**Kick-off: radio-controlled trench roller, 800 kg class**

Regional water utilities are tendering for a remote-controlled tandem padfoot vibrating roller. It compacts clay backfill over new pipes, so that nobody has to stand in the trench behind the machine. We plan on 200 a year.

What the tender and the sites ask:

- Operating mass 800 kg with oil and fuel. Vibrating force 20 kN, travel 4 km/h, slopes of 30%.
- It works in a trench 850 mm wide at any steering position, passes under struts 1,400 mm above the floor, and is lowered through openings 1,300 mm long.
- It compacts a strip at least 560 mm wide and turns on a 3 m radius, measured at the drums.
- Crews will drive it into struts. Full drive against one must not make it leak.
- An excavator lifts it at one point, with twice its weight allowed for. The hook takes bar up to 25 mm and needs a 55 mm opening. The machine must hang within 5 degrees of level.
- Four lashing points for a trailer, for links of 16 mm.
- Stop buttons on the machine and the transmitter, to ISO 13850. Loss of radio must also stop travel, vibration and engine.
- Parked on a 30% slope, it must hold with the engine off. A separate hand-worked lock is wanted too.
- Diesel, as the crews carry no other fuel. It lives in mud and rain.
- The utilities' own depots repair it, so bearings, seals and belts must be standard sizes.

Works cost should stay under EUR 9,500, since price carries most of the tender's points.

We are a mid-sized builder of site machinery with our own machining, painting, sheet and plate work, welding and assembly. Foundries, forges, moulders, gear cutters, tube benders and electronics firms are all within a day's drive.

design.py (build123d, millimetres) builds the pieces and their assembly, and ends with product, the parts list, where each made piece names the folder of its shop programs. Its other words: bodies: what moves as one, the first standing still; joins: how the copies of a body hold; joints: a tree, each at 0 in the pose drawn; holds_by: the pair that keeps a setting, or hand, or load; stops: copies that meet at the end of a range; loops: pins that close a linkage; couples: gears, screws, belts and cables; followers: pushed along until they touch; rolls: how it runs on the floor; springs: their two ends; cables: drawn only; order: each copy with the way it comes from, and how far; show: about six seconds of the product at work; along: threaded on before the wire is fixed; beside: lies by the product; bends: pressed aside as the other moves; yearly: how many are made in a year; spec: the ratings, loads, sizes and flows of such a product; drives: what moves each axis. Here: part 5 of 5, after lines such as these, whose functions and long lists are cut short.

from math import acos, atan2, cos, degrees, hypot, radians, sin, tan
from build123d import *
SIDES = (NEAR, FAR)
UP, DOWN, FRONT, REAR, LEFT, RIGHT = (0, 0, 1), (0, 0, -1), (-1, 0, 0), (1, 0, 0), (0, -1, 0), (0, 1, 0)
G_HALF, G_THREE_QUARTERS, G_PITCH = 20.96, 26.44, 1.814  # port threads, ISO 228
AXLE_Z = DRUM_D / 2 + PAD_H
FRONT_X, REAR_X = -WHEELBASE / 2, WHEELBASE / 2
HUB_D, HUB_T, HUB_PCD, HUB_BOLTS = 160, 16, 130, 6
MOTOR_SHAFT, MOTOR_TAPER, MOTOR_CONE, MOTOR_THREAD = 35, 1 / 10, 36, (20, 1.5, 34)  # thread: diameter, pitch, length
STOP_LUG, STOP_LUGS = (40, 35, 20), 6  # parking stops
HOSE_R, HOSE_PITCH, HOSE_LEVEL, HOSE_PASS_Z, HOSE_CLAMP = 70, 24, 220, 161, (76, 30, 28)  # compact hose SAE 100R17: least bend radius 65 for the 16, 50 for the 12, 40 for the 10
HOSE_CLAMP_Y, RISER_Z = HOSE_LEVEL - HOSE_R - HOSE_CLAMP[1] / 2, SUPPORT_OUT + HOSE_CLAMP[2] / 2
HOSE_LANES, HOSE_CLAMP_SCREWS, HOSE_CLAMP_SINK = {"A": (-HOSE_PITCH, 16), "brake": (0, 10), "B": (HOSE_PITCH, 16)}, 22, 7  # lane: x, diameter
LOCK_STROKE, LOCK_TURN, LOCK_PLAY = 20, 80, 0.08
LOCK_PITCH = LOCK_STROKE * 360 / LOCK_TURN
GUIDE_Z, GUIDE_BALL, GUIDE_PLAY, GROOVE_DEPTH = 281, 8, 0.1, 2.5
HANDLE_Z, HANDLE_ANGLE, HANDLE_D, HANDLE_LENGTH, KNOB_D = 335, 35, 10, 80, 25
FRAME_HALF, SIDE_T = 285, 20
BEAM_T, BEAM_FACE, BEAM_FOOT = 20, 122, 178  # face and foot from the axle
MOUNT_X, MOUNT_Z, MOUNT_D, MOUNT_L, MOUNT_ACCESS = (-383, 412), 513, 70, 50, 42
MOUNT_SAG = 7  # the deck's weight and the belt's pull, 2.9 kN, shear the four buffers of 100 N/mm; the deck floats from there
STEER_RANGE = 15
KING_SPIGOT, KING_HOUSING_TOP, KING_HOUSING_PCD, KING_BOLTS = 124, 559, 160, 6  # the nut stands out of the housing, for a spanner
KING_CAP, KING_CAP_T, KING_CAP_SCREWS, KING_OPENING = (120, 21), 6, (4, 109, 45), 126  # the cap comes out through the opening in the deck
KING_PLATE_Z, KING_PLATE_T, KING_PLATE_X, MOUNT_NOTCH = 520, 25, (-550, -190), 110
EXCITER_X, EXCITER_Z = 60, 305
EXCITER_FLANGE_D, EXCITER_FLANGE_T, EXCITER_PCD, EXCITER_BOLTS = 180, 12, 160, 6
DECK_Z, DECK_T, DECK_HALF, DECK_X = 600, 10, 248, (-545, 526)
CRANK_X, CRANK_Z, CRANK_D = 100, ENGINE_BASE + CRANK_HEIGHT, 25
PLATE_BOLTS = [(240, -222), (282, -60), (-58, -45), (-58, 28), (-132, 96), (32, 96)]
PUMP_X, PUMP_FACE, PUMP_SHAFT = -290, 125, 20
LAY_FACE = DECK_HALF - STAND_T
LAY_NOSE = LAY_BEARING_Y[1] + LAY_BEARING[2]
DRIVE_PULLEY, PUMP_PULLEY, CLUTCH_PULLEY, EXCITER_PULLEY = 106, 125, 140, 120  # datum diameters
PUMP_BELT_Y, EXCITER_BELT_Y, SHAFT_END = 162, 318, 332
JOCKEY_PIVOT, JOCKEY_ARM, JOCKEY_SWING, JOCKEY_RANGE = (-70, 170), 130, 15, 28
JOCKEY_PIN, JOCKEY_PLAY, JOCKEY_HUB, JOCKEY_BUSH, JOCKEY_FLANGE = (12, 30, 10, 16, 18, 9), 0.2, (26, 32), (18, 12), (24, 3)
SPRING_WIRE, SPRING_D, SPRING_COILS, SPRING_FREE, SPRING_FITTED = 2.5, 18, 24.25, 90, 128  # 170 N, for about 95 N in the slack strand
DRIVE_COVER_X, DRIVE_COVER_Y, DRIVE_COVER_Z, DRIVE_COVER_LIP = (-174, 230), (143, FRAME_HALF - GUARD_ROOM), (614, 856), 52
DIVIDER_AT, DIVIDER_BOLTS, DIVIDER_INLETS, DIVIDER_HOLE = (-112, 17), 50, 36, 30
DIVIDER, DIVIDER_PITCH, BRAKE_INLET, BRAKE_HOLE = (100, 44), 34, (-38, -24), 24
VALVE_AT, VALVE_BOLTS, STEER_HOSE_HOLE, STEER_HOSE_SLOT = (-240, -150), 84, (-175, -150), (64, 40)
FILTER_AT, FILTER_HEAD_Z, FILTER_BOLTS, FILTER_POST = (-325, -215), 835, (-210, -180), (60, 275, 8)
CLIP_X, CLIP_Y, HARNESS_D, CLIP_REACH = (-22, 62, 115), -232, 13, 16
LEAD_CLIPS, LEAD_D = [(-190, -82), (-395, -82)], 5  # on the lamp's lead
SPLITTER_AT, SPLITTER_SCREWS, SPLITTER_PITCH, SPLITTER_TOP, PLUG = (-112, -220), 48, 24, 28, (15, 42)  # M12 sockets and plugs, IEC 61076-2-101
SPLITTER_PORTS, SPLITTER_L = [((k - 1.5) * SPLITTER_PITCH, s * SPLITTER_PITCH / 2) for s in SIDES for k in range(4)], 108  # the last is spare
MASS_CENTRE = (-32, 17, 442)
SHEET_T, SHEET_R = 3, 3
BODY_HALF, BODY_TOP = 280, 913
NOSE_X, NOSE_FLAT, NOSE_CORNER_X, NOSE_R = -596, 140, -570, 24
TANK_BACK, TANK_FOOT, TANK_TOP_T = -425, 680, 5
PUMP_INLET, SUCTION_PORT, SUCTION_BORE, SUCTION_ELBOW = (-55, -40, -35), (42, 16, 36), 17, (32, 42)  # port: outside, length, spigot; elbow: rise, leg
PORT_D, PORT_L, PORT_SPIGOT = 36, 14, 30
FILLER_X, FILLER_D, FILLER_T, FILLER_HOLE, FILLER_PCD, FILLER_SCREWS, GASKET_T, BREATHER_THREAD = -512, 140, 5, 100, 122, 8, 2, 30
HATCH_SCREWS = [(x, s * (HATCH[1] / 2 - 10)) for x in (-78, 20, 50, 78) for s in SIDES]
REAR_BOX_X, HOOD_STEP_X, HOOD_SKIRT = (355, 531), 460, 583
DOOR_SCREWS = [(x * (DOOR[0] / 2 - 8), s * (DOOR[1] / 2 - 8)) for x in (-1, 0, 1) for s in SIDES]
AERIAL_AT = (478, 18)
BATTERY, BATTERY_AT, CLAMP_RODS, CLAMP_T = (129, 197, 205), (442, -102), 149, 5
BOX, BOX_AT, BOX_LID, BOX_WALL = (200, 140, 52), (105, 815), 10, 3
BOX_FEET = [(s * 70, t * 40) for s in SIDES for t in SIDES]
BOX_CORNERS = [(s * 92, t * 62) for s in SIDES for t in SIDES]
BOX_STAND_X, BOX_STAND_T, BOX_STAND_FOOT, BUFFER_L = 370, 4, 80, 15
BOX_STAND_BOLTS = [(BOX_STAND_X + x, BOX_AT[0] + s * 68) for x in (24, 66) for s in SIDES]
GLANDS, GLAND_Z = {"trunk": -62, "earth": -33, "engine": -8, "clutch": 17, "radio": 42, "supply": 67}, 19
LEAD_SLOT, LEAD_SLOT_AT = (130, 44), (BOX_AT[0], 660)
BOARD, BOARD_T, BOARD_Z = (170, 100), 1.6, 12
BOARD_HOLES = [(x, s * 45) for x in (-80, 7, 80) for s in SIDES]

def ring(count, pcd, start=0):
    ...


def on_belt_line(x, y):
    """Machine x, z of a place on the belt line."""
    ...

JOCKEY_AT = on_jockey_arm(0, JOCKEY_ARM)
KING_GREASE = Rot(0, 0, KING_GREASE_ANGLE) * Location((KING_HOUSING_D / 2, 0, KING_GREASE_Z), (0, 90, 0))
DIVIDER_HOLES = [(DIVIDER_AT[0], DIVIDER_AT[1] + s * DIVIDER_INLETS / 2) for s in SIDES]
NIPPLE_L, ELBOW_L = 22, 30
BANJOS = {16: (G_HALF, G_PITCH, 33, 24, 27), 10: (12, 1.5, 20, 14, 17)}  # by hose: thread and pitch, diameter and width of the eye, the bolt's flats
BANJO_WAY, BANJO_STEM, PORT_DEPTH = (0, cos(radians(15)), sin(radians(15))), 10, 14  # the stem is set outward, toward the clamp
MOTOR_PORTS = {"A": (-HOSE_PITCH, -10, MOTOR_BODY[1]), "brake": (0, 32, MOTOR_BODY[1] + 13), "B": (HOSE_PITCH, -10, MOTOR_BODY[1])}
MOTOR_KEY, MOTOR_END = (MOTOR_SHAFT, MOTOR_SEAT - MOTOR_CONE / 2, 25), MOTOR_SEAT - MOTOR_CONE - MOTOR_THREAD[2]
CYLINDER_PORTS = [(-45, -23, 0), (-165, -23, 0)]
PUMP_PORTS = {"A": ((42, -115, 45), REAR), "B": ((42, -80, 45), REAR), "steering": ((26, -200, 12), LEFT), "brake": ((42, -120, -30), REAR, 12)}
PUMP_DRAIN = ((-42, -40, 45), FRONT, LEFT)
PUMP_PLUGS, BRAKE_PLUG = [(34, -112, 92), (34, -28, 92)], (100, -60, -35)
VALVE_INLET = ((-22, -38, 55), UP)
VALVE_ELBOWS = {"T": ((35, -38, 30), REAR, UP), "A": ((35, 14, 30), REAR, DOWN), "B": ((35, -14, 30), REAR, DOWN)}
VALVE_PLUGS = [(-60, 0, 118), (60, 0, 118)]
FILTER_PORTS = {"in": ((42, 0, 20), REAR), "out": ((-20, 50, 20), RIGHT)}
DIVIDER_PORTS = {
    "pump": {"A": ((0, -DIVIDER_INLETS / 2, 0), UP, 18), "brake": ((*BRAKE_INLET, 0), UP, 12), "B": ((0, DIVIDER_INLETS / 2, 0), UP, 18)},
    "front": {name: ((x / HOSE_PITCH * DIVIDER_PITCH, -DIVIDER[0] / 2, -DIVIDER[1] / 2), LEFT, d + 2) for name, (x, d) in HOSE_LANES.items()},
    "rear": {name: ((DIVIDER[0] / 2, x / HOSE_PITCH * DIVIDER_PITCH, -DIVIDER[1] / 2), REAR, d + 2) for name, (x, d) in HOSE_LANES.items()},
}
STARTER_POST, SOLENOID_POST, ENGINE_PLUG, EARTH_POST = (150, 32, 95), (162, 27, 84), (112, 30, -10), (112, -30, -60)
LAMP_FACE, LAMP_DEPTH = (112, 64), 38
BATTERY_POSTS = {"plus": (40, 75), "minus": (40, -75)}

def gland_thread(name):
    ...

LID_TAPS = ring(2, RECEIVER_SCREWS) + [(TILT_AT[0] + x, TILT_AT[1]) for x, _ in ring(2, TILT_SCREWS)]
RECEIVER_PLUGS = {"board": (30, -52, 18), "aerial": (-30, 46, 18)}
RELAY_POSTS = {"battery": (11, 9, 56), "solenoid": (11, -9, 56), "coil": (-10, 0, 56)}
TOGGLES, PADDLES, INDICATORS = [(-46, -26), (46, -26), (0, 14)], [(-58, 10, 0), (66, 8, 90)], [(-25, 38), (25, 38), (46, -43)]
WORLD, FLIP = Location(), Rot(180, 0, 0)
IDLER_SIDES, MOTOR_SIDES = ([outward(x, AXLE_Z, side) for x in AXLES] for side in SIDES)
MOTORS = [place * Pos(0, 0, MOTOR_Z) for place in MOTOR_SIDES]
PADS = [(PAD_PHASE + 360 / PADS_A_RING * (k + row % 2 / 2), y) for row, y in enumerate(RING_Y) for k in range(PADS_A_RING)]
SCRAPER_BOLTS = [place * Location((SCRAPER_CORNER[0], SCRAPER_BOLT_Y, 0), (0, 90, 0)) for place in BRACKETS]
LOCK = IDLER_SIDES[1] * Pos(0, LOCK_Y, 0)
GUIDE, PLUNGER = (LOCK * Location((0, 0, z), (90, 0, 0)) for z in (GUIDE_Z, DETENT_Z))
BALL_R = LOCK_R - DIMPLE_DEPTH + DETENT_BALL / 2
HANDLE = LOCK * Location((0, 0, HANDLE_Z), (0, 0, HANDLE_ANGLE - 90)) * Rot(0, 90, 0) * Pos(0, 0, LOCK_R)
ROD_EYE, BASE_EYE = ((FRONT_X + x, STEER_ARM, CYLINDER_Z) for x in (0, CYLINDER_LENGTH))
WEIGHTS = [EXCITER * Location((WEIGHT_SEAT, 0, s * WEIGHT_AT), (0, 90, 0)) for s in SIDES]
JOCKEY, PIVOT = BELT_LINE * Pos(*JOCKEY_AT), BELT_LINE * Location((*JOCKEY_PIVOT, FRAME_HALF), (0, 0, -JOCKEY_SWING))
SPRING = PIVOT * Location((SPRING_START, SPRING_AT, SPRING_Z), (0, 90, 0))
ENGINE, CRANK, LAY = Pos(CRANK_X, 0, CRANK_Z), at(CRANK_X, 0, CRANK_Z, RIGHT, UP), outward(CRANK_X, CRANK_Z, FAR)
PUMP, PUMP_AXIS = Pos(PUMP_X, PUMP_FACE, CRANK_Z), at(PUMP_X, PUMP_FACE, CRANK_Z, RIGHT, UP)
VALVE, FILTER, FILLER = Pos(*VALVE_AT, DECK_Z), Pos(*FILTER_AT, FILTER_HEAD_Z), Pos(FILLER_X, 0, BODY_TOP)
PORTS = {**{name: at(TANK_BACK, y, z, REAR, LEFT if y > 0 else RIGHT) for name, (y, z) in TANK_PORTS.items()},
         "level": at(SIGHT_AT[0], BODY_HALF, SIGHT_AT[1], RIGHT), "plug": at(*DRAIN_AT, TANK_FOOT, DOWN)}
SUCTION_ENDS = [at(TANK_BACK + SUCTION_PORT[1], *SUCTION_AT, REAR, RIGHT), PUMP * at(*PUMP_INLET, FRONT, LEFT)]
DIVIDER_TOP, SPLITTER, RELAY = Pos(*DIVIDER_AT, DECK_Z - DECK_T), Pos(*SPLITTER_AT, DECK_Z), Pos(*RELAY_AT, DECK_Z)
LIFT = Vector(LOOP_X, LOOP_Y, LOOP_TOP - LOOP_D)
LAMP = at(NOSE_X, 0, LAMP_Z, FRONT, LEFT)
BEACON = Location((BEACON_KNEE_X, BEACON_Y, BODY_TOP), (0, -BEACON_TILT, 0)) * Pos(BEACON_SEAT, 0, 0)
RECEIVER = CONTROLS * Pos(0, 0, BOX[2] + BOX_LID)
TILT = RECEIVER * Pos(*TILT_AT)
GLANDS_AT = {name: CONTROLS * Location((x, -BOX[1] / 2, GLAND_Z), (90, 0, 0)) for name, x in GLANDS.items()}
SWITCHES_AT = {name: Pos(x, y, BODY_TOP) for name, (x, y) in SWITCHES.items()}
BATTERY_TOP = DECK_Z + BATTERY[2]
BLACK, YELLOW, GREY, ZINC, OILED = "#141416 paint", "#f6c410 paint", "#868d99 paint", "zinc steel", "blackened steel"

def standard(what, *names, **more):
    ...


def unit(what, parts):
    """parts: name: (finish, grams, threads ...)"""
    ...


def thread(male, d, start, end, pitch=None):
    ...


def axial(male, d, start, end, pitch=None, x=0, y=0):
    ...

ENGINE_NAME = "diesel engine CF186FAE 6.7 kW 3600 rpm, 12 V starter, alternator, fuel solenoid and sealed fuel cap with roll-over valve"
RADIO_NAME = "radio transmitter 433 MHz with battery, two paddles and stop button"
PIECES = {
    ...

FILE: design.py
    **unit("spring ball plunger M10 x 19, 25 to 45 N", {"Plunger": (OILED, 7, axial(True, 10, 0, 19)), "Plunger ball": ("steel", 1)}),
    **standard("rubber buffer 70 x 50, M12 both ends, 70 Shore A, 100 N/mm in shear", "Buffer", finish="black rubber", grams=480,
               threads=[axial(False, 12, 0, 21, y=-MOUNT_SAG), axial(False, 12, MOUNT_L, MOUNT_L - 21)]),
    **standard("rubber buffer 20 x 15, M6", "Box buffer", finish="black rubber", grams=16, threads=[axial(False, 6, 0, 8), axial(True, 6, BUFFER_L, BUFFER_L + 6)]),
    **standard("cogged V-belt XPA 1357", "Exciter belt", finish="black rubber", material="rubber CR", grams=160),
    **standard("cogged V-belt XPA 1140", "Pump belt", finish="black rubber", material="rubber CR", grams=140),
    **standard("oval rubber grommet 130 x 44", "Grommet", finish="black rubber", material="rubber EPDM", grams=14),
    **standard("oval rubber grommet 84 x 36 for a 20 wall", "Frame grommet", finish="black rubber", material="rubber NBR", grams=22),
    **standard("oval rubber grommet 64 x 40 for a 10 wall", "Deck grommet", finish="black rubber", material="rubber NBR", grams=15),
    **unit("orbital wheel motor 200 cm3, 160 bar, on tapered roller bearings for 25 kN, 35 taper shaft, with spring-applied 500 N m disc brake that opens at 12 bar",
           {"Drum motor": (BLACK, 15970, *[axial(False, BANJOS[d][0], z, z - PORT_DEPTH - 2, BANJOS[d][1], x, y) for (x, y, z), (_, d) in zip(MOTOR_PORTS.values(), HOSE_LANES.values())]),
            "Motor shaft": ("steel", 830, axial(True, MOTOR_THREAD[0], MOTOR_END, MOTOR_END + MOTOR_THREAD[2], MOTOR_THREAD[1]))}),
    **unit("hydraulic cylinder 40/20 x 90, 160 bar, greased eyes", {"Cylinder barrel": (BLACK, 2100), "Cylinder rod": ("chrome", 800)}),
    **unit("variable piston pump 8 cm3, 160 bar, 12 V 1.2 A proportional coils, with 18 bar charge pump, 12 V 0.8 A brake release valve and 2 cm3 gear pump",
           {"Pump": ("#2b2f36 paint", 12200, thread(False, G_THREE_QUARTERS, PUMP_INLET, Vector(PUMP_INLET) + Vector(REAR) * (SUCTION_PORT[1] + 2), G_PITCH)), "Pump shaft": ("steel", 300)}),
    **unit("4/3 solenoid valve 12 V 26 W, tandem centre, on subplate, with 70 bar relief and restrictor", {"Steering valve": ("#3a4450 paint", 3900)}),
    **unit("spin-on return filter 10 micron, G1/2", {"Filter head": ("#6b5a48 paint", 520, *[thread(False, 8, (-42, y - FILTER_AT[1], 20), (-26, y - FILTER_AT[1], 20)) for y in FILTER_BOLTS]), "Filter can": ("#c9ccd4 paint", 480)}),
    **unit("adjustable hose elbow G1/2 with captive seal", {"Tank adapter": (ZINC, 130, axial(True, G_HALF, 0, -14, G_PITCH))}),
    **unit("adjustable swept elbow G3/4 for 19 bore suction hose, with captive seal", {"Suction elbow": (ZINC, 170, axial(True, G_THREE_QUARTERS, 0, -SUCTION_PORT[1], G_PITCH))}),
    **unit("oil sight glass G1/2 with captive seal", {"Sight glass": ("brass", 45, axial(True, G_HALF, 0, -14, G_PITCH))}),
    **unit("magnetic drain plug G1/2 with captive seal", {"Drain plug": (ZINC, 75, axial(True, G_HALF, 0, -14, G_PITCH))}),
    **unit("flow divider and combiner 50:50, 30 L/min, 210 bar, in a block with the common return, make-up checks and a brake line tee",
           {"Flow divider": (ZINC, 3300, *[axial(False, 8, 0, -14, None, *p) for p in ring(2, DIVIDER_BOLTS)])}),
    **unit("filler breather with strainer, M30 x 1.5", {"Breather": ("chrome", 260, axial(True, BREATHER_THREAD, 0, -9, 1.5))}),
    **unit(ENGINE_NAME, {"Engine block": ("#1b1b1d paint", 36800), "Crankshaft": ("steel", 700), "Cylinder head": ("aluminium", 4200), "Rocker cover": (BLACK, 400), "Fan cowl": (BLACK, 1700),
                         "Recoil starter": ("#1b1b1d paint", 1300), "Fuel tank": (BLACK, 1900), "Fuel gauge": ("#d0203c plastic", 10), "Air cleaner": ("#1b1c20 paint", 1100),
                         "Silencer": ("#202124 paint", 2100), "Starter motor": (BLACK, 2800)}),
    **unit("sealed starter relay 12 V 70 A, 0.4 A coil, with 40 A fuse and bracket", {"Starter relay": ("black plastic", 90)}),
    **unit("jaw coupling size 24, 98 Shore A spider, 60 N m, with split drop-out hubs, bores 25 and 24", {"Coupling": ("steel", 950)}),
    **unit("electromagnetic clutch 12 V 48 W, 50 N m, with SPA 140 pulley", {"Clutch coil": (BLACK, 900), "Clutch rotor": ("steel", 1400), "Clutch pulley": (OILED, 2100)}),
    **unit("flush LED work lamp 12 V 18 W, IP67", {"Lamp body": ("#26262a paint", 330), "Lamp reflector": ("chrome", 40), "Lamp lens": ("clear", 20)}),
    **unit("LED warning beacon 12 V 3 W, one-bolt base M8", {"Beacon": ("#e8622a plastic", 140, axial(False, 8, 0, 16))}),
    **unit("puck aerial 433 MHz, M16 x 1.5", {"Aerial": ("black plastic", 110, axial(True, 16, 0, -14, 1.5))}),
    **unit("lock nut M16 x 1.5", {"Aerial nut": (ZINC, 8, axial(False, 16, 0, 5, 1.5))}),
    **unit("emergency stop button 22 mm, 12 V 20 A, twist release", {"Stop button": ("#d0201c plastic", 70, axial(True, 22, 0, -16, 1.5))}),
    **unit("key switch 22 mm, 12 V 20 A", {"Key switch": ("chrome", 80, axial(True, 22, 0, -16, 1.5))}),
    **unit("battery isolator switch 22 mm, 12 V 200 A, with 20 A fused tap", {"Isolator": ("#d0201c plastic", 150, axial(True, 22, 0, -16, 1.5))}),
    **unit("panel nut M22 x 1.5", {"Switch nut": (ZINC, 9, axial(False, 22, 0, 5, 1.5))}),
    **unit("lead-acid starter battery 12 V 36 Ah", {"Battery": ("#202020 plastic", 9800)}),
    **unit("die-cast enclosure 200 x 140 x 62, IP66", {"Control box": ("#9a9da0 paint", 650, *[axial(False, 4, BOX[2], BOX[2] - 14, None, *p) for p in BOX_CORNERS],
                                                                     *[axial(False, 3, BOARD_Z, BOARD_Z - 7, None, *p) for p in BOARD_HOLES], *[axial(False, 6, 0, 7, None, *p) for p in BOX_FEET],
                                                                     *[thread(False, gland_thread(name), (x, -BOX[1] / 2, GLAND_Z), (x, 8 - BOX[1] / 2, GLAND_Z), 1.5) for name, x in GLANDS.items()])}),
    **unit("die-cast enclosure lid 200 x 140 with seal", {"Control lid": ("#9a9da0 paint", 330, *[axial(False, 5, BOX_LID, BOX_LID - 8, None, *p) for p in LID_TAPS])}),
    **unit("radio receiver 433 MHz, 12 V 1 W, serial output and two monitored stop relays in series, IP67", {"Receiver": ("#e07b18 plastic", 240)}),
    **unit("two-axis tilt switch 12 V, contact opens at 25 degrees after 0.5 s and without current, IP67", {"Tilt switch": ("black plastic", 60)}),
    **unit("potted cable splitter, 8 sockets M12, IP67", {"Splitter": ("black plastic", 190, *[axial(False, 12, SPLITTER_TOP, SPLITTER_TOP - 10, 1, *p) for p in SPLITTER_PORTS])}),
    **unit("moulded plug M12, IP67", {"Splitter plug": ("black plastic", 12, axial(True, 12, 0, -8, 1))}),
    **unit("blanking cap M12, IP67", {"Socket cap": ("black plastic", 2, axial(True, 12, 0, -8, 1))}),
    **unit("cable gland M20 x 1.5", {"Trunk gland": ("black plastic", 10, axial(True, 20, 0, -8, 1.5))}),
    **unit("cable clip 13 mm", {"Cable clip": (ZINC, 9)}),
    **unit("cable clip 5 mm", {"Lead clip": (ZINC, 5)}),
    **unit(RADIO_NAME, {"Transmitter case": ("#d42a4c plastic", 900), "Transmitter desk": ("#33343a plastic", 300), "Toggle": ("chrome", 12), "Indicator": ("chrome", 1),
                        "Mushroom collar": ("#e8b838 plastic", 2), "Mushroom": ("#dc3c50 plastic", 30), "Strap eye": ("brass", 12)}),
}


# ---------------------------------------------------------------- bodies, joins and order of assembly

def n(name, first=1, last=None):
    return [f"{name}-{k}" for k in range(first, (last or first) + 1)]


def each(k, *names):
    return [f"{name}-{k}" for name in names]


def joined(how, one, *others):
    return [[other, one, how] for group in others for other in ([group] if isinstance(group, str) else group)]


def put(copies, way=None, travel=40):
    copies = [copies] if isinstance(copies, str) else list(copies)
    return {"put": copies, "from": [round(v, 4) for v in way], "travel": travel} if way else {"put": copies}


def threaded(belt):
    """An endless belt is laid over its pulleys while its slots are slack or its jockey is held back. The pump's belt first passes between the shaft ends, with the coupling dropped out"""
    return {"put": [belt], "in_place": "threaded"}


def group(name, *steps):
    return {"group": name, "steps": list(steps)}


def axis_of(place):
    return tuple(place.z_axis.direction)


def pads_of(k):
    return n("Pad", (k - 1) * len(PADS) + 1, k * len(PADS))


def hub_bolts(k):
    return n("Hub bolt", (k - 1) * HUB_BOLTS + 1, k * HUB_BOLTS)


def drum_copies(k):
    return [*each(k, "Drum shell", "Drum disc", "Idler hub", "Drive hub", "Drum bearing outer", "Drum circlip", "Drum seal", "Motor shaft", "Motor key", "Hub washer", "Shaft nut"),
            f"Drum disc-{k + 2}", *pads_of(k), *hub_bolts(k), *hub_bolts(k + 2)]


IDLER_SUPPORTS = {1: ("Support plate-1", "Idler hanger-1"), 2: ("Lock support plate-1", "Lock hanger-1")}
MOTOR_SUPPORTS = {k: (f"Motor support plate-{k}", f"Motor hanger-{k}") for k in (1, 2)}


def support_welds(kind, k, plate, hanger):
    between = [f"{kind} bridge-{k}", *n(f"{kind} gusset", 2 * k - 1, 2 * k)]
    return joined("weld", plate, between) + joined("weld", hanger, between)


def support_steps(kind, k, plate, hanger, way):
    return [put(hanger), put(f"{kind} bridge-{k}", way), put(n(f"{kind} gusset", 2 * k - 1, 2 * k), way), put(plate, way)]


def drum_steps(k):
    pads = [put([copy for copy, (angle, _) in zip(pads_of(k), PADS) if angle == turn], (-cos(radians(turn)), 0, sin(radians(turn))), 20) for turn in sorted({angle for angle, _ in PADS})]
    return [
        group(f"drum {k}", put(f"Drum shell-{k}"), put(f"Drum disc-{k}", LEFT, 150), put(f"Drum disc-{k + 2}", RIGHT, 255), *pads, *([put(n("Parking stop", 1, STOP_LUGS), LEFT, 140)] if k == 2 else []),
              put(f"Drive hub-{k}", RIGHT, 255), put(hub_bolts(k + 2), RIGHT, 255)),
        group(f"idler hub {k}", put(f"Idler hub-{k}"), put(each(k, "Drum bearing outer", "Drum bearing inner"), LEFT, 60), put(f"Drum circlip-{k}", LEFT), put(f"Drum seal-{k}", LEFT)),
        group(f"idler support {k}", *support_steps("Idler", k, *IDLER_SUPPORTS[k], LEFT), put(f"Stub axle-{k}", RIGHT),
              *([put("Lock sleeve-1", LEFT, 120), put("Lock pin-1", LEFT, 130), put("Guide screw-1", axis_of(GUIDE)), put(["Plunger-1", "Plunger ball-1"], axis_of(PLUNGER)),
                 put("Lock handle-1", axis_of(HANDLE)), put("Handle screw-1", LEFT), put("Knob-1", axis_of(HANDLE))] if k == 2 else []),
              put(each(k, "Grease nipple", "Nipple cap"), LEFT)),
        group(f"motor {k}", put(each(k, "Drum motor", "Motor shaft")), put(f"Motor key-{k}", FRONT)),
        group(f"motor support {k}", *support_steps("Motor", k, *MOTOR_SUPPORTS[k], RIGHT), put(n("Motor cheek", 2 * k - 1, 2 * k), DOWN, 190), put(n("Support rib", 2 * k - 1, 2 * k), RIGHT),
              put(f"@motor {k}", LEFT, 180), put(n("Motor screw", 4 * k - 3, 4 * k), LEFT, 60)),
        put(f"@drum {k}", DOWN if k == 1 else (0.5, 0, -0.866), 400), put(f"@motor support {k}", RIGHT, 300), put(n("Support screw", 6 * k + 7, 6 * k + 12), RIGHT, 50),
        put(f"Hub washer-{k}", LEFT, 400), put(f"Shaft nut-{k}", LEFT, 400),  # through the idler hub's seat
        put(f"@idler hub {k}", LEFT, 190), put(hub_bolts(k), LEFT, 150), put(f"@idler support {k}", LEFT, 200), put(n("Support screw", 6 * k - 5, 6 * k), LEFT, 50),
        put([*n("Drive banjo", 2 * k - 1, 2 * k), f"Brake banjo-{k}"], RIGHT, 70), put([*n("Drive banjo bolt", 2 * k - 1, 2 * k), f"Brake banjo bolt-{k}"], RIGHT, 80),
        put(f"Hose clamp-{k}", RIGHT), put(n("Hose clamp screw", 2 * k - 1, 2 * k), RIGHT, 50), put(f"Hose guard-{k}", RIGHT, 50), put(n("Hose guard screw", 4 * k - 3, 4 * k), RIGHT),
        put(f"Frame grommet-{k}", REAR if k == 1 else FRONT)]


def scraper_copies(k):
    return [f"Scraper-{k}", *(c for name in ("Scraper bracket", "Scraper washer", "Scraper bolt", "Scraper nut") for c in n(name, 2 * k - 1, 2 * k)), *n("Bracket screw", 4 * k - 3, 4 * k)]


def scraper_group(k, way):
    pair = lambda name: n(name, 2 * k - 1, 2 * k)
    return group(f"scraper {k}", put(f"Scraper-{k}"), put(pair("Scraper bracket"), way), put(pair("Scraper bolt"), [-v for v in way]),
                 put(pair("Scraper washer"), way), put(pair("Scraper nut"), way))


def stand_group(k):
    return [put(f"Stand foot-{k}"), put(f"Stand upright-{k}", UP), put(n("Stand gusset", 2 * k - 1, 2 * k), LEFT)]


ENGINE_PARTS = [f"{name}-1" for name, piece in PIECES.items() if piece.get("bought") == ENGINE_NAME]
TRANSMITTER_PARTS = [*each(1, "Transmitter case", "Transmitter desk", "Mushroom collar", "Mushroom"), *n("Toggle", 1, 3), *n("Indicator", 1, len(INDICATORS)), *n("Strap eye", 1, 2)]
CROSS_MEMBERS = each(1, "Kingpin plate", "Middle beam", "Inner beam", "Rear beam", "Exciter tube")
YOKE_BEAMS = each(1, "Yoke beam", "Rear yoke beam")
HATCH_NUTS, DOOR_NUTS = n("Weld nut", 1, len(HATCH_SCREWS)), n("Weld nut", len(HATCH_SCREWS) + 1, len(HATCH_SCREWS + DOOR_SCREWS))
LOW_WAY = axis_of(SCRAPER_BOLTS[6])

BODIES = {
    "frame": ["Left side plate-1"],  # with the deck and all on it, which floats on its buffers, 8 at most to the limiters, the rear beam's ears and the travel stop
    "yoke": [*each(1, "Yoke top", "Stop tongue", "Stop post", "Kingpin", "Kingpin washer", "Kingpin nut", "Cylinder boss", "Cylinder pin", "End plate", "Idler bridge", "Motor bridge", "Stub axle",
                   "Grease nipple", "Nipple cap", "Drum bearing inner", "Drum motor", "Brake banjo", "Brake banjo bolt", "Hose clamp", "Hose guard", "Frame grommet"),
             "End plate-3", *IDLER_SUPPORTS[1], *MOTOR_SUPPORTS[1], *YOKE_BEAMS, *n("Kingpin bolt", 1, KING_BOLTS), *n("Motor screw", 1, 4), *n("Hose guard screw", 1, 4),
             *[copy for k in (1, 2) for copy in each(k, "Kingpin bearing inner", "Idler gusset", "Motor gusset", "Motor cheek", "Support rib", "Drive banjo", "Drive banjo bolt", "Hose clamp screw")],
             *n("Support screw", 1, 6), *n("Support screw", 13, 18), *scraper_copies(1), *scraper_copies(2)],
    "front drum": drum_copies(1),
    "rear drum": drum_copies(2) + n("Parking stop", 1, STOP_LUGS),
    "exciter": [*each(1, "Exciter shaft", "Exciter key", "Exciter pulley", "End washer", "End bolt"), *n("Eccentric weight", 1, 2), *n("Weight screw", 1, 4), *n("Exciter bearing inner", 1, 2)],
    "crank": [*each(1, "Crankshaft", "Engine key", "Coupling", "Layshaft", "Drive pulley", "Set screw", "Clutch rotor"), *each(2, "End washer", "End bolt"), *n("Layshaft key", 1, 3),
              *n("Layshaft bearing inner", 1, 2)],
    "clutch pulley": ["Clutch pulley-1"],
    "jockey arm": [*each(1, "Jockey arm", "Jockey hub", "Jockey post", "Jockey axle", "Jockey bearing inner"), *n("Jockey bush", 1, 2)],
    "jockey": each(1, "Jockey pulley", "Jockey bearing outer", "Jockey circlip"),
    "pump shaft": [*each(1, "Pump shaft", "Pump key", "Pump pulley"), "Set screw-2"],
    "barrel": ["Cylinder barrel-1"],
    "rod": ["Cylinder rod-1"],
    "parking pin": each(1, "Lock pin", "Lock handle", "Handle screw", "Knob"),
    "detent": ["Plunger ball-1"],
}

# MAG fillet and butt welds; those of the tank and of the exciter's tube and boss are oil-tight. The weld nuts are projection-welded.
# Bridges and gussets are welded right through to their support plates, and the toes of those welds are ground.
# Every screw without a lock nut is set with medium threadlocker
JOINS = [
    *joined("weld", "Left side plate-1", CROSS_MEMBERS, each(1, "Exciter boss", "Packing plate", "Mount seat", "Scraper holder")),
    *joined("weld", "Right side plate-1", CROSS_MEMBERS, each(2, "Packing plate", "Mount seat", "Scraper holder")),
    ["End plate-2", "Packing plate-1", "weld"], ["End plate-4", "Packing plate-2", "weld"], *joined("weld", "Cylinder lug-1", "Middle beam-1", "Cylinder boss-2"),
    *joined("weld", "Yoke top-1", YOKE_BEAMS, "End plate-1", "End plate-3", "Stop tongue-1", "Cylinder boss-1"), ["Stop post-1", "Stop tongue-1", "weld"],
    *[join for end in ("End plate-1", "End plate-3") for join in joined("weld", end, YOKE_BEAMS)],
    *[join for k in (1, 2) for join in (
        *joined("weld", f"Drum shell-{k}", f"Drum disc-{k}", f"Drum disc-{k + 2}", pads_of(k)),
        *support_welds("Idler", k, *IDLER_SUPPORTS[k]), *support_welds("Motor", k, *MOTOR_SUPPORTS[k]), [f"Stub axle-{k}", IDLER_SUPPORTS[k][1], "weld"],
        *joined("press", f"Idler hub-{k}", each(k, "Drum bearing outer", "Drum seal")), [f"Drum circlip-{k}", f"Idler hub-{k}", "snap"], [f"Kingpin bearing inner-{k}", "Kingpin-1", "press"],
        [f"Kingpin bearing outer-{k}", "Kingpin housing-1", "press"], [f"Jockey bush-{k}", "Jockey hub-1", "press"],
        [f"Layshaft bearing inner-{k}", "Layshaft-1", "press"], [f"Layshaft bearing outer-{k}", "Layshaft housing-1", "press"],
        *joined("weld", f"Stand foot-{k}", f"Stand upright-{k}", n("Stand gusset", 2 * k - 1, 2 * k)), *joined("weld", f"Stand upright-{k}", n("Stand gusset", 2 * k - 1, 2 * k)),
        *joined("weld", MOTOR_SUPPORTS[k][0], n("Support rib", 2 * k - 1, 2 * k)), *[weld for end in MOTOR_SUPPORTS[k] for weld in joined("weld", end, n("Motor cheek", 2 * k - 1, 2 * k))])],
    *joined("weld", "Loop mast-1", each(1, "Loop foot", "Mast cap", "Loop arm")), ["Lifting loop-1", "Loop arm-1", "weld"],
    *joined("weld", "Drum disc-2", n("Parking stop", 1, STOP_LUGS)), ["Lock sleeve-1", "Lock hanger-1", "weld"],
    ["Kingpin seal-1", "Kingpin housing-1", "press"], ["Exciter cap-1", "Exciter boss-1", "press"], ["Exciter seal-1", "Exciter housing-1", "press"],
    ["Jockey bearing outer-1", "Jockey pulley-1", "press"], ["Jockey circlip-1", "Jockey pulley-1", "snap"],
    ["Exciter bearing outer-1", "Exciter boss-1", "press"], ["Exciter bearing outer-2", "Exciter housing-1", "press"], ["Exciter circlip-1", "Exciter boss-1", "snap"],
    *joined("weld", "Deck-1", n("Deck rib", 1, 2), n("Deck lug", 1, 4), n("Cover rail", 1, 3), n("Battery chock", 1, 2), "Filter post-1"),
    *joined("weld", "Tank shell-1", each(1, "Tank floor", "Tank top", "Tank back", "Nose skirt")), *joined("weld", "Tank back-1", each(1, "Tank floor", "Tank top", "Suction port"), n("Tank port", 1, 2), n("Tank web", 1, 2)),
    ["Tank port-3", "Tank shell-1", "weld"], *joined("weld", "Tank floor-1", n("Tank web", 1, 2), "Tank port-4"), ["Beacon bracket-1", "Pump cover-1", "weld"], *joined("weld", "Rear hood-1", "Bulkhead-1", "Rear wall-1"),
    ["Filler ring-1", "Tank top-1", "weld"], *joined("weld", "Jockey arm-1", "Jockey post-1", "Jockey hub-1"),
    *joined("weld", "Drive cover-1", "Inner drive wall-1", "Outer drive wall-1"), ["Coupling hood-1", "Inner drive wall-1", "weld"], ["Guard hood-1", "Outer drive wall-1", "weld"],
    *joined("weld", "Pump cover-1", HATCH_NUTS), *joined("weld", "Rear wall-1", DOOR_NUTS),
    ["Guard rim-1", "Belt guard-1", "weld"], *joined("weld", "Guard back-1", n("Guard stud", 1, 2)), *joined("weld", "Box stand-1", n("Box gusset", 1, 2)), *joined("press", "Deck-1", n("Stand dowel", 1, 2)),
    ["Grommet-1", "Bulkhead-1", "snap"], ["Deck grommet-1", "Deck-1", "snap"], ["Frame grommet-1", "Rear yoke beam-1", "snap"], ["Frame grommet-2", "Inner beam-1", "snap"],
]

# Each weldment is welded, machined and painted before anything is fitted to it. The rings of the tapered
# roller bearings come apart, and each is pressed into or onto its own seat first
ORDER = [
    put("Left side plate-1"), put("Exciter boss-1", LEFT, 60), put(CROSS_MEMBERS, RIGHT), put("Right side plate-1", RIGHT), put("Cylinder lug-1", FRONT), put("Cylinder boss-2", DOWN),
    *[step for k, way in ((1, LEFT), (2, RIGHT)) for step in (put(f"Packing plate-{k}", way), put(f"End plate-{2 * k}", way))],
    put(n("Mount seat", 1, 2), UP, 110), put(n("Scraper holder", 1, 2), DOWN, 90),

    put(each(1, "Exciter bearing outer", "Exciter bearing inner"), LEFT, 70), put("Exciter circlip-1", LEFT),
    group("exciter", put("Exciter shaft-1"), put(n("Eccentric weight", 1, 2), DOWN), put(n("Weight screw", 1, 4), DOWN)),
    group("exciter housing", put("Exciter housing-1"), put(each(2, "Exciter bearing outer", "Exciter bearing inner"), LEFT, 50), put("Exciter O-ring-1", LEFT, 50), put("Exciter seal-1", RIGHT)),
    put("@exciter", RIGHT, 600), put("@exciter housing", RIGHT, 110), put(n("Exciter bolt", 1, EXCITER_BOLTS), RIGHT), put("Exciter cap-1", LEFT),
    put(each(1, "Vent plug", "Vent cap"), LEFT), put("Oil plug-1", DOWN), put("Exciter key-1", DOWN, 15), put("Exciter pulley-1", RIGHT), put("End washer-1", RIGHT), put("End bolt-1", RIGHT),

    group("kingpin housing", put("Kingpin housing-1"), put(each(1, "Kingpin bearing outer", "Kingpin bearing inner"), DOWN, 50), put("Kingpin seal-1", DOWN),
          put(each(3, "Grease nipple", "Nipple cap"), axis_of(KING_GREASE))),
    put("@kingpin housing", DOWN, 120), put(n("Housing bolt", 1, KING_BOLTS), UP, 60),
    scraper_group(1, FRONT), scraper_group(2, REAR), scraper_group(3, REAR),
    group("cylinder", put(["Cylinder barrel-1", "Cylinder rod-1"])),
    group("yoke", put("Yoke top-1"), put(YOKE_BEAMS, DOWN), put("End plate-1", LEFT), put("End plate-3", RIGHT), put("Stop tongue-1", UP), put("Stop post-1", UP), put("Cylinder boss-1", UP),
          put("Kingpin-1", DOWN, 220), put(n("Kingpin bolt", 1, KING_BOLTS), DOWN, 90),
          put("@scraper 1", FRONT), put(n("Bracket screw", 1, 4), FRONT), put("@scraper 2", REAR), put(n("Bracket screw", 5, 8), REAR)),
    put("@yoke", DOWN, 400), put(each(2, "Kingpin bearing outer", "Kingpin bearing inner"), UP, 50), put("Kingpin washer-1", UP), put("Kingpin nut-1", UP),
    put("Kingpin cap-1", UP), put(n("Kingpin cap screw", 1, KING_CAP_SCREWS[0]), UP), put(each(2, "Vent plug", "Vent cap"), UP),
    put("@cylinder", RIGHT, 60), put("Cylinder pin-1", UP, 110), put("Cylinder pin-2", DOWN, 70),
    put("Scraper-4", REAR, 60), put(n("Scraper bolt", 7, 8), [-v for v in LOW_WAY]), put(n("Scraper washer", 7, 8), LOW_WAY, 20), put(n("Scraper nut", 7, 8), LOW_WAY, 20),
    *drum_steps(1), *drum_steps(2), put("@scraper 3", REAR, 100), put(n("Bracket screw", 9, 12), REAR),

    group("tank", put("Tank shell-1"), put("Tank floor-1", REAR, 180), put("Tank top-1", REAR, 180), put("Filler ring-1", UP), put("Tank back-1", REAR), put([*n("Tank port", 1, 2), "Suction port-1"], REAR),
          put("Tank port-3", RIGHT), put(["Tank port-4", *n("Tank web", 1, 2)], DOWN), put("Nose skirt-1", DOWN, 100),
          put([*n("Tank adapter", 1, 2), "Suction elbow-1"], REAR), put("Sight glass-1", RIGHT), put("Drain plug-1", DOWN), put("Tank gasket-1", UP), put("Tank lid-1", UP), put(n("Lid screw", 1, FILLER_SCREWS), UP), put("Breather-1", UP),
          put(each(1, "Lamp body", "Lamp reflector", "Lamp lens"), FRONT, 50), put(n("Lamp screw", 1, 4), FRONT), put(n("Lamp nut", 1, 4), REAR)),
    group("pump", *stand_group(1), put(["Pump-1", "Pump shaft-1"], LEFT, 80), put(n("Flange screw", 1, 2), LEFT, 30), put("Suction elbow-2", FRONT), put("Pump key-1", UP, 15), put("Pump pulley-1", RIGHT, 50), put("Set screw-2", UP, 60)),
    group("deck", put("Deck-1"), put(n("Deck rib", 1, 2) + n("Deck lug", 1, 4) + ["Cover rail-3"], DOWN), put(n("Cover rail", 1, 2) + n("Battery chock", 1, 2) + ["Filter post-1"], UP),
          put(n("Buffer", 1, 4), DOWN, 80), put(["Buffer bolt-5", "Buffer bolt-7"], RIGHT), put(["Buffer bolt-6", "Buffer bolt-8"], LEFT), put("Flow divider-1", DOWN, 60), put(n("Divider bolt", 1, 2), UP), put("Deck grommet-1", UP),
          put(["Steering valve-1", *n("Lead clip", 1, 2)], UP, 100), put(n("Valve screw", 1, 2), UP, 70), put(n("Clip screw", 4, 5), UP),
          put("@pump", UP, 330), *[put(n(name, k, k + 1), UP) for name in ("Stand washer", "Stand bolt") for k in (1, 3)],
          put(each(1, "Filter head", "Filter can"), REAR), put(n("Filter bolt", 1, 2), FRONT), put("@tank", FRONT, 200), put(n("Tank bolt", 1, 4), DOWN)),
    put("Travel stop-1", UP), put("@deck", UP, 200), put("Travel washer-1", UP), put("Travel bolt-1", UP, 100), put(n("Limiter", 1, 2), UP, 160),
    *[step for k, way in ((1, LEFT), (2, RIGHT)) for step in (put([f"Buffer bolt-{k}", f"Buffer bolt-{k + 2}"], way, 50), put(n("Limiter washer", 2 * k - 1, 2 * k), way), put(n("Limiter bolt", 2 * k - 1, 2 * k), way))],

    group("control box", put("Control box-1"), put(n("Box buffer", 1, 4), FRONT), put(["Trunk gland-1", *n("Gland", 1, len(GLANDS) - 1)], DOWN), put("Driver board-1", REAR, 60), put(n("Board screw", 1, len(BOARD_HOLES)), REAR, 60),
          put("Control lid-1", REAR), put(n("Control lid screw", 1, 4), REAR), put(["Receiver-1", "Tilt switch-1"], REAR), put(n("Receiver screw", 1, 2) + n("Tilt screw", 1, 2), REAR)),
    group("box stand", put("Box stand-1"), put(n("Box gusset", 1, 2), UP)), put("@box stand", UP), put(n("Box stand bolt", 1, len(BOX_STAND_BOLTS)), UP), put("@control box", REAR), put(n("Box screw", 1, 4), FRONT),
    put("Battery-1", UP), put(n("Battery rod", 1, 2), UP), put("Battery clamp-1", UP), put(n("Battery nut", 1, 2), UP),
    group("rear housing", put("Rear hood-1"), put("Bulkhead-1", FRONT), put("Rear wall-1", REAR), put(DOOR_NUTS, FRONT), put("Grommet-1", FRONT), put("Aerial-1", UP), put("Aerial nut-1", DOWN),
          put(each(1, "Stop button", "Key switch", "Isolator"), UP, 50), put(n("Switch nut", 1, 3), DOWN, 50)),
    put("@rear housing", UP, 360), put(n("Bulkhead bolt", 1, 3), UP), put(n("Cover washer", 5, 6), REAR), put(n("Cover bolt", 5, 6), REAR), put("Rear door-1", REAR), put(n("Door screw", 1, 6), REAR),

    put(["Splitter-1", *n("Cable clip", 1, 3), "Starter relay-1", "Engine plate-1"], UP, 100),
    put(n("Splitter screw", 1, 2) + n("Clip screw", 1, 3) + n("Relay screw", 1, 2) + n("Plate bolt", 1, len(PLATE_BOLTS)), UP, 50),
    put([*n("Splitter plug", 1, len(SPLITTER_PORTS) - 1), "Socket cap-1", *n("Engine shim", 1, 4)], UP),
    group("lifting loop", put("Loop foot-1"), put("Loop mast-1", UP), put("Mast cap-1", UP), put("Loop arm-1", REAR), put("Lifting loop-1", REAR)),
    group("engine", put(ENGINE_PARTS), put("Engine key-1", UP, 15), put("Coupling-1", RIGHT, 50)),
    put("@engine", UP, 400), put(n("Engine washer", 1, 4), UP, 20), put(n("Engine screw", 1, 4), UP, 62), put("@lifting loop", RIGHT, 350), put(n("Loop washer", 1, 4), UP), put(n("Loop bolt", 1, 4), UP),
    group("layshaft", *stand_group(2), put("Layshaft housing-1", LEFT, 60), put(n("Flange screw", 3, 4), LEFT), put(each(1, "Layshaft bearing outer", "Layshaft bearing inner"), LEFT),
          put("Layshaft-1", RIGHT, 160), put(each(2, "Layshaft bearing outer", "Layshaft bearing inner"), RIGHT, 100), put(n("Layshaft key", 1, 3), UP, 15),
          put("Drive pulley-1", LEFT, 80), put("Set screw-1", UP, 50), put("Clutch coil-1", RIGHT, 80), put(n("Coil screw", 1, 4), RIGHT), put(["Clutch rotor-1", "Clutch pulley-1"], RIGHT, 80),
          put("End washer-2", RIGHT), put("End bolt-2", RIGHT)),
    put("@layshaft", RIGHT, 140), put(n("Stand washer", 5, 8), UP), put(n("Stand bolt", 5, 8), UP), put(n("Stand dowel", 1, 2), UP), threaded("Pump belt-1"),
    group("drive cover", put("Drive cover-1"), put("Inner drive wall-1", LEFT), put("Outer drive wall-1", RIGHT), put("Coupling hood-1", LEFT), put("Guard hood-1", RIGHT)),
    put("@drive cover", UP, 650), put(n("Drive cover bolt", 1, 3), UP),
    group("jockey arm", put("Jockey arm-1"), put("Jockey post-1", RIGHT), put("Jockey hub-1", LEFT), put("Jockey bush-1", LEFT), put("Jockey bush-2", RIGHT)),
    group("jockey pulley", put("Jockey pulley-1"), put(each(1, "Jockey bearing outer", "Jockey bearing inner"), RIGHT), put("Jockey circlip-1", RIGHT)),
    group("guard back", put("Guard back-1"), put(n("Guard stud", 1, 2), RIGHT)), put("@guard back", RIGHT, 80), put(n("Back post", 1, 2) + n("Guard post", 1, 2), RIGHT),
    put([*n("Jockey bolt", 1, 2), "Spring anchor-1"], RIGHT), put("@jockey arm", RIGHT), put("Jockey pivot-1", RIGHT, 60), put("Jockey spring-1", axis_of(PIVOT * Rot(-90, 0, 0))),
    put("@jockey pulley", RIGHT), put("Jockey axle-1", RIGHT, 50),
    threaded("Exciter belt-1"), group("belt guard", put("Belt guard-1"), put("Guard rim-1", LEFT)), put("@belt guard", RIGHT, 80), put(n("Guard bolt", 1, 6), RIGHT),
    group("pump cover", put("Pump cover-1"), put(HATCH_NUTS, DOWN), put("Beacon bracket-1", UP), put("Beacon-1", axis_of(BEACON)), put("Beacon bolt-1", axis_of(BEACON * FLIP), 20), put("Hatch-1", UP), put(n("Hatch screw", 1, 8), UP)),
    put("@pump cover", UP, 330), *[put(n(name, 2 * k - 1, 2 * k), way) for k, way in ((1, LEFT), (2, RIGHT)) for name in ("Cover washer", "Cover bolt")],
    put(TRANSMITTER_PARTS, UP),
]


# ---------------------------------------------------------------- hoses and leads

def line(d, finish, *stations):
    """Stations are (point, direction) on the frame, or (point, direction, body)."""
    return {"d": d, "finish": finish, "through": [[body[0] if body else "frame", list(point), list(way)] for point, way, *body in stations]}


def leave(place, point, way, out=NIPPLE_L):
    return tuple((place * Pos(Vector(point) + Vector(way) * out)).position), tuple((Location((0, 0, 0), place.orientation) * Pos(way)).position)


def enter(place, point, way, out=NIPPLE_L, body="frame"):
    tip, way = leave(place, point, way, out)
    return tip, tuple(-v for v in way), body


def hose(d, first, *stations):
    """It runs straight through the crimped fitting at each end."""
    along = lambda station, far: (tuple(Vector(station[0]) + Vector(station[1]) * far), *station[1:])
    return line(d, HOSE, first, along(first, FERRULE[d]), *stations[:-1], along(stations[-1], -FERRULE[d]), stations[-1])


def elbow(place, point, way, turn):
    return place, Vector(point) + Vector(way) * ELBOW_L, turn, ELBOW_L


def tank_port(name):
    return elbow(PORTS[name], (0, 0, PORT_L), UP, REAR)

def to_motor(k, name):
    """Through the beam, round over the drum, out through the end plate, and down under the guard to its banjo."""
    (lane, d), body, inward = HOSE_LANES[name], ("yoke", "frame")[k], (-1, 1)[k]
    x, z, turn = inward * lane, HOSE_PASS_Z + lane, HOSE_R + HOSE_PITCH
    way = [((inward * BEAM_FACE, HOSE_LEVEL, z), (-inward, 0, 0)), ((inward * turn, HOSE_LEVEL, z), (-inward, 0, 0)), ((x, HOSE_LEVEL, HOSE_PASS_Z + turn), UP), ((x, HOSE_LEVEL, RISER_Z - HOSE_R), UP),
           *[((x, HOSE_CLAMP_Y + s * HOSE_CLAMP[1] / 2, RISER_Z), LEFT) for s in (1, -1)]]
    _, _, eye, wide, _ = BANJOS[d]
    _, port_y, port_z = MOTOR_PORTS[name]
    return [*[(*leave(MOTOR_SIDES[k], *station, 0), body) for station in way], enter(MOTORS[k], (x, port_y, port_z + wide / 2), BANJO_WAY, eye / 2 + BANJO_STEM, body)]


def divider_port(side, name):
    return DIVIDER_TOP, *DIVIDER_PORTS[side][name][:2]


def front_hose(name):
    """It hangs in a slack loop between the drums, whose lower run follows the yoke."""
    d, start, stations = HOSE_LANES[name][1], leave(*divider_port("front", name)), to_motor(0, name)
    (x, y, _), (beam_x, beam_y, low) = start[0], stations[0][0]
    return hose(d, start, *[((x, run, low), RIGHT, "yoke") for run in (y - FERRULE[d], beam_y - (x - beam_x))], *stations)


def rear_hose(name):
    """Over the middle beam, and down to the inner beam."""
    d, start, stations = HOSE_LANES[name][1], leave(*divider_port("rear", name)), to_motor(1, name)
    middle = (Vector(start[0]) + Vector(FERRULE[d], 0) + Vector(stations[0][0])) / 2
    return hose(d, start, (tuple(middle), (0, 0.66, -0.75)), *stations)


def from_board(name):
    """From the board's terminal out through its gland."""
    return leave(GLANDS_AT[name], (0, 0, 0), UP, -20)[:2], leave(GLANDS_AT[name], (0, 0, 0), UP, 26)


def to_board(name):
    return [(point, UP) for point, _ in from_board(name)[::-1]]


def through_slot(y, z=LEAD_SLOT_AT[1]):
    return (REAR_BOX_X[0] + 1, y, z), FRONT


def switch(name, dx=0, dy=0):
    return SWITCHES_AT[name], (dx, dy, -40), DOWN, 0


def relay_post(name):
    return RELAY, RELAY_POSTS[name], UP, 0


def battery_post(name):
    return Pos(*BATTERY_AT, BATTERY_TOP), (*BATTERY_POSTS[name], 20), UP, 0


def socket(k):
    return leave(SPLITTER, (*SPLITTER_PORTS[k], SPLITTER_TOP), UP, PLUG[1])


HOSE, LEAD, RED = "black rubber", "black plastic", "#c0281e plastic"
SUCTION_D = 29  # SAE 100R4, 19 bore
FERRULE = {10: 30, 12: 35, 16: 45, SUCTION_D: 35}  # rigid length of a fitting
HOSES = [
    # tank to both pumps; steering return through the filter; case drain
    hose(SUCTION_D, *[end(place, (0, 0, SUCTION_ELBOW[0]), REAR, SUCTION_ELBOW[1]) for end, place in zip((leave, enter), SUCTION_ENDS)]),
    hose(12, leave(PUMP, *PUMP_PORTS["steering"]), enter(VALVE, *VALVE_INLET)),
    hose(12, leave(*elbow(VALVE, *VALVE_ELBOWS["T"])), ((-170, -206, 799), (0, -0.15, 1)), enter(FILTER, *FILTER_PORTS["in"])),
    hose(16, leave(FILTER, *FILTER_PORTS["out"]), enter(*tank_port("return"))),
    hose(12, leave(*elbow(PUMP, *PUMP_DRAIN)), enter(*tank_port("drain"))),
    # closed loop and brake line: pump to the flow divider, and from there to both drum motors
    *[hose(16, leave(PUMP, *PUMP_PORTS[name]), ((DIVIDER_AT[0], y + 5, 735), (0, -0.1, -1)), enter(*divider_port("pump", name))) for name, (_, y) in zip("AB", DIVIDER_HOLES)],
    hose(10, leave(PUMP, *PUMP_PORTS["brake"][:2]), ((DIVIDER_AT[0] + BRAKE_INLET[0], -3, 684), (0, -0.15, -1)), enter(*divider_port("pump", "brake"))),
    *[route(name) for route in (front_hose, rear_hose) for name in HOSE_LANES],
    # steering cylinder
    *[hose(12, leave(*elbow(VALVE, *VALVE_ELBOWS[name])), ((STEER_HOSE_HOLE[0], -80, z), RIGHT), enter(Pos(*BASE_EYE), port, LEFT, body="barrel"))
      for name, port, z in zip("AB", CYLINDER_PORTS, (509, 481))],
]

# Supply: one 12 V rail from the 36 Ah battery, charged by the engine's alternator through the starter's terminal.
#   Starter, 150 A: battery, isolator, 25 mm2 lead to the starter; 25 mm2 earth lead from the block.
#   Its solenoid, 25 A: starter's terminal, fuse and contact of the starter relay, 4 mm2 lead to terminal 50; back through the case.
#   Controls, 11 A in work, fused at 15 A: the isolator's 20 A tap, key switch, stop button, 2.5 mm2 lead to J1 of the driver board; 2.5 mm2 earth.
#   The stop button takes the whole board off the rail: the pump centres, the brakes close, the clutch opens, the fuel solenoid shuts.
#   The switches hang on a rail behind the board's stop relay K1, whose coil is fed through the receiver's stop contacts. The transmitter's stop button
#   and loss of signal open these without the controller, so a shorted switch can't keep the roller going. The controller can drop K1 too (Q1),
#   and won't start if the rail is live with K1 off.
#   The tilt switch lies in series with the receiver's stop contacts, and opens at 25 degrees.
#   5 V, 0.1 A, made on the board, for its controller.
# Loads: each lies between a high-side MOSFET and earth, with a flyback diode, so a lead that chafes to the steel can't start anything.
#   The controller reads each output back. One that is low while on (a short) is switched off within 0.2 ms, and K1 drops; so it does for one that is live while off.
#   Pump forward and reverse, 1.2 A each (Q2, Q3), steering left and right, 2.2 A each (Q4, Q5), lamp and beacon, 1.8 A (Q6), brake release, 0.8 A (Q7): trunk and splitter;
#   fuel solenoid, 1 A (Q8), and the starter relay's coil, 0.4 A (Q9): engine lead, with a branch from its plug to the relay; clutch, 4 A (Q10): clutch lead.
#   The brakes are released only while the travel paddle is pushed. Springs close them without current, without charge pressure, and if a hose bursts.
# Inputs: oil pressure switch and engine speed (the alternator's frequency), engine lead; receiver, serial and stop contacts, radio lead, with a branch from its plug to the tilt switch; aerial, coaxial lead.
LEADS = [
    line(10, RED, leave(*battery_post("plus")), ((500, 14, 864), (0.3, 1, 0)), ((512, 110, 800), (0, 1, -0.6)), ((508, 205, 792), (-0.1, 1, 0.4)), enter(*switch("isolator", 5))),
    line(10, RED, leave(*switch("isolator", -5, 3)), ((485, 225, 740), (0, -0.4, -1)), ((435, 152, 655), FRONT), through_slot(150, 655), ((275, 125, 760), (-0.2, 0, 1)), enter(ENGINE, STARTER_POST, RIGHT, 0)),
    line(10, LEAD, leave(*battery_post("minus")), ((505, -129, 872), (0.2, 1, 0)), ((516, -20, 820), (0, 1, -0.9)), ((508, 70, 705), (-0.3, 0.3, -1)), ((438, 85, 650), FRONT),
         through_slot(85, 650), enter(ENGINE, EARTH_POST, REAR, 0)),
    line(5, RED, leave(*switch("isolator", -5, -6)), ((455, 242, 843), FRONT), enter(*switch("key", 6))),
    line(5, RED, leave(*switch("key", -6)), ((440, 232, 826), (1, -0.4, 0)), ((478, 208, 830), (0.8, -0.7, 0)), enter(*switch("stop", 0, 6))),
    line(5, RED, leave(*switch("stop", -2, -6)), ((492, 170, 780), DOWN), ((444, 172, 688), FRONT), *to_board("supply")),
    line(5, LEAD, *from_board("earth"), ((440, 66, 688), REAR), ((474, 25, 760), (0, -0.2, 1)), ((462, -60, 860), LEFT), ((478, -154, 858), LEFT), enter(*battery_post("minus"))),
    line(6, LEAD, *from_board("radio"), ((438, 141, 690), REAR), enter(RECEIVER, RECEIVER_PLUGS["board"], LEFT, 0)),
    line(4, LEAD, leave(RECEIVER, RECEIVER_PLUGS["board"], LEFT, 0), ((466, 108, 725), LEFT), enter(TILT, (0, -12, 12), LEFT, 0)),
    line(4, LEAD, ((*AERIAL_AT, BODY_TOP - 14), DOWN), ((476, 36, 882), (-0.2, 1, 0)), enter(RECEIVER, RECEIVER_PLUGS["aerial"], RIGHT, 0)),
    line(8, LEAD, *from_board("engine"), through_slot(100, 668), enter(ENGINE, ENGINE_PLUG, REAR, 0)),
    line(4, LEAD, leave(ENGINE, ENGINE_PLUG, REAR, 0), ((232, 58, 740), (-0.3, 1, -0.6)), enter(*relay_post("coil"))),
    line(5, RED, leave(ENGINE, STARTER_POST, RIGHT, 0), ((236, 85, 820), (-0.2, 0.6, -1)), enter(*relay_post("battery"))),
    line(5, RED, leave(*relay_post("solenoid")), ((250, 70, 790), (0.2, -0.2, 1)), enter(ENGINE, SOLENOID_POST, RIGHT, 0)),
    line(6, LEAD, *from_board("clutch"), through_slot(125, 668), ((305, 130, 648), (-1, 0.4, -0.6)), ((280, 195, 636), (-0.3, 1, 0)), ((DRIVE_COVER_X[1], 256, 634), FRONT), ((CRANK_X + 60, 256, 634), FRONT), ((CRANK_X, LAY_NOSE + 4, CRANK_Z - 60), UP)),
    line(HARNESS_D, "#4a4a50 plastic", *from_board("trunk"), through_slot(60, 662), ((300, -5, 645), LEFT), ((292, -165, 640), LEFT), ((228, CLIP_Y, 634), FRONT), ((176, CLIP_Y, 626), (-1, 0, -0.3)),
         *[((x, CLIP_Y, DECK_Z + 10), FRONT) for x in (CLIP_X[-1] + 14, CLIP_X[0] - 10)], ((SPLITTER_AT[0] + SPLITTER_L / 2, CLIP_Y, DECK_Z + 12), FRONT)),
    line(LEAD_D, LEAD, socket(6), ((-100, -180, 698), RIGHT), ((-104, -140, 650), (-0.3, 0.6, -1)),
         *[((x + dx, y, DECK_Z + LEAD_D / 2 + 3.5), FRONT) for x, y in LEAD_CLIPS for dx in (14, -14)], enter(LAMP, (0, 0, -LAMP_DEPTH), DOWN, 0)),
    line(5, LEAD, socket(4), ((-150, -170, 790), (-0.5, 1, 0.5)), ((-255, -140, 800), FRONT), enter(VALVE, VALVE_PLUGS[0], UP, 0)),
    line(5, LEAD, socket(5), ((-122, -170, 740), (-0.3, 1, 0.6)), ((-155, -148, 752), FRONT), enter(VALVE, VALVE_PLUGS[1], UP, 0)),
    line(5, LEAD, socket(0), ((-144, -210, 820), (0, 0.6, 1)), ((-170, -50, 860), (-0.4, 1, 0)), enter(PUMP, PUMP_PLUGS[0], REAR, 0)),
    line(5, LEAD, socket(1), ((-122, -205, 820), (0, 0.6, 1)), ((-155, 30, 862), (-0.3, 1, 0)), enter(PUMP, PUMP_PLUGS[1], REAR, 0)),
    line(5, LEAD, socket(2), ((-100, -200, 820), (0, 0.6, 1)), ((-116, 70, 885), (0, 1, 0.1)), ((-116, 122, 920), UP), enter(BEACON, (0, 29, SHEET_T + 5), RIGHT, 0)),
    line(5, LEAD, socket(3), ((-82, -185, 728), (-0.2, 1, 0.2)), ((-140, -20, 745), (-0.1, 1, 0)), ((-145, 35, 735), (-0.1, 1, -0.2)), enter(PUMP, BRAKE_PLUG, REAR, 0)),
]
CABLES = HOSES + LEADS


def cross_hinge(name, on, moves, x, z, y=0):
    """Anticlockwise, seen from the drive side."""
    return {"name": name, "type": "hinge", "on": on, "moves": moves, "at": [x, y, z], "axis": RIGHT}


product = {
    "name": "Remote-controlled trench roller, 800 kg",
    "yearly": 200,
    "pieces": PIECES,
    "bodies": BODIES,
    "joins": JOINS,
    "joints": [
        {"name": "steer", "type": "hinge", "on": "frame", "moves": "yoke", "at": [FRONT_X, 0, KING_PLATE_Z], "axis": UP, "range": [-STEER_RANGE, STEER_RANGE]},
        cross_hinge("front drum", "yoke", "front drum", FRONT_X, AXLE_Z),
        cross_hinge("rear drum", "frame", "rear drum", REAR_X, AXLE_Z),
        cross_hinge("crank", "frame", "crank", CRANK_X, CRANK_Z, LAY_FACE),
        cross_hinge("pump", "frame", "pump shaft", PUMP_X, CRANK_Z, PUMP_FACE),
        cross_hinge("exciter", "frame", "exciter", EXCITER_X, EXCITER_Z),
        cross_hinge("clutch", "frame", "clutch pulley", CRANK_X, CRANK_Z, EXCITER_BELT_Y),  # runs on its own bearing on the rotor, and turns with the crank while the coil pulls
        {**cross_hinge("jockey arm", "frame", "jockey arm", *on_belt_line(*JOCKEY_PIVOT), FRAME_HALF + JOCKEY_PIN[1] / 2), "range": [JOCKEY_SWING - JOCKEY_RANGE, JOCKEY_SWING]},
        cross_hinge("jockey", "jockey arm", "jockey", *on_belt_line(*JOCKEY_AT), EXCITER_BELT_Y),
        {"name": "cylinder swing", "type": "hinge", "on": "frame", "moves": "barrel", "at": BASE_EYE, "axis": UP},
        {"name": "cylinder stroke", "type": "slide", "on": "barrel", "moves": "rod", "at": ROD_EYE, "axis": FRONT},
        {"name": "parking pin", "type": "screw", "pitch": LOCK_PITCH, "on": "frame", "moves": "parking pin", "at": tuple((LOCK * Pos(0, 0, GUIDE_Z)).position), "axis": RIGHT, "range": [0, LOCK_TURN],
         "holds_by": ["Plunger ball-1", "Lock pin-1"]},
        {"name": "detent", "type": "slide", "on": "frame", "moves": "detent", "at": tuple((PLUNGER * Pos(0, 0, BALL_R)).position), "axis": axis_of(PLUNGER), "range": [0, 2]},
    ],
    "stops": [{"joint": "parking pin", "at": end, "between": ["Lock pin-1", "Guide screw-1"]} for end in (0, LOCK_TURN)]
    + [{"joint": "jockey arm", "at": JOCKEY_SWING - swing, "between": ["Jockey arm-1", stop]} for swing, stop in zip((0, JOCKEY_RANGE), n("Jockey bolt", 1, 2))]
    + [{"joint": "steer", "at": s * STEER_RANGE, "between": ["Stop post-1", "Kingpin plate-1"]} for s in SIDES],
    "loops": [{"between": ["rod", "yoke"], "at": ROD_EYE, "axis": UP}],
    "couples": [
        {"follows": "pump", "drive": "crank", "between": ["Pump pulley-1", "Drive pulley-1"], "belt": "Pump belt-1"},
        {"follows": "clutch", "drive": "exciter", "between": ["Clutch pulley-1", "Exciter pulley-1"], "belt": "Exciter belt-1"},
        {"follows": "jockey", "drive": "exciter", "between": ["Jockey pulley-1", "Exciter pulley-1"], "belt": "Exciter belt-1", "crossed": True},
    ],
    "followers": [{"joint": "detent", "between": ["Plunger ball-1", "Lock pin-1"], "toward": -1}],
    "springs": [{"copy": "Jockey spring-1", "from": ["jockey arm", tuple(SPRING.position)], "to": ["frame", tuple((SPRING * Pos(0, 0, SPRING_FITTED)).position)]}],
    "bends": [["Exciter belt-1", "Jockey pulley-1"]],
    "rolls": {"along": FRONT, "wheels": [["front drum", *pads_of(1)], ["rear drum", *pads_of(2)]]},
    "drives": [
        # 70 bar on the cylinder's rod side, on the steering arm; the full side gives 1410
        {"joint": "steer", "by": ["Cylinder barrel-1", "Cylinder rod-1"], "rated": 900, "peak": 1050, "speed": 10},
        # 200 cm3 at 110 and 160 bar; 12 L/min each gives 4 km/h on the pads, with the vibration off (14 N m at the crank).
        # With the clutch on, the board holds the pump to a third of its stroke, 1.3 km/h, and it takes stroke off whenever the engine falls under 3300 rpm.
        # Either brake alone holds the 420 N m of a 30% slope
        *[{"joint": name, "by": each(k, "Drum motor", "Motor shaft"), "rated": 300, "peak": 430, "speed": 342, "brake": True} for k, name in ((1, "front drum"), (2, "rear drum"))],
        {"joint": "crank", "by": ["Engine block-1", "Crankshaft-1"], "rated": 18, "peak": 20, "speed": 3600 * 6},
        # The clutch only switches it, through the belt, 140 to 120. Of the engine's 18 N m it takes 12.8, the pump at a third of its stroke and 110 bar 4.4, the idling gear pumps 0.8
        {"joint": "exciter", "by": ["Clutch coil-1", "Clutch pulley-1"], "rated": 11, "peak": 17, "speed": 3600 * 6 * CLUTCH_PULLEY / EXCITER_PULLEY},
    ],
    "cables": CABLES,
    "order": ORDER,
    "beside": TRANSMITTER_PARTS,
    "show": [
        {"move": {"crank": 720}, "seconds": 0.8, "steady": True},
        {"light": True, "move": {"crank": 2160, "exciter": 1680, "roll": 450}, "seconds": 1.6, "steady": True},
        {"move": {"crank": 3240, "exciter": 2940, "roll": 750, "steer": STEER_RANGE}, "seconds": 1.2, "steady": True},
        {"move": {"crank": 4320, "exciter": 4200, "roll": 450, "steer": -STEER_RANGE}, "seconds": 1.2, "steady": True},
        {"move": {"crank": 5400, "exciter": 5460, "roll": 0, "steer": 0}, "seconds": 1.2, "steady": True},
    ],
    "spec": {
        "grams": 800000,  # with oil and fuel
        "volts": 12,
        "loads": [
            {"on": "Lifting loop-1", "newtons": 16000, "way": tuple((LIFT - Vector(MASS_CENTRE)).normalized()), "at": tuple(LIFT)},  # a lift at 2 g, hanging plumb
            *[{"on": weight, "newtons": 10000, "way": DOWN, "at": tuple(place.position)} for weight, place in zip(n("Eccentric weight", 1, 2), WEIGHTS)],
            {"on": "Knob-1", "newtons": 200, "way": LEFT, "at": tuple((HANDLE * Pos(0, 0, HANDLE_LENGTH + 10)).position)},
            {"on": "Tank shell-1", "newtons": 4600, "way": REAR, "at": (NOSE_X, 0, BODY_TOP - TANK_TOP_T)},  # both drums push the nose against a strut
            {"joint": "steer", "newton_metres": 1410},
            {"joint": "rear drum", "newton_metres": 430},
        ],
        "flows": [{"of": "hydraulic oil", "bar": 0.3, "bore": 12, "in": tuple((PORTS["return"] * Pos(0, 0, PORT_L + 10)).position), "out": tuple((SUCTION_ENDS[0] * Pos(0, 0, 5)).position)}],
    },
}
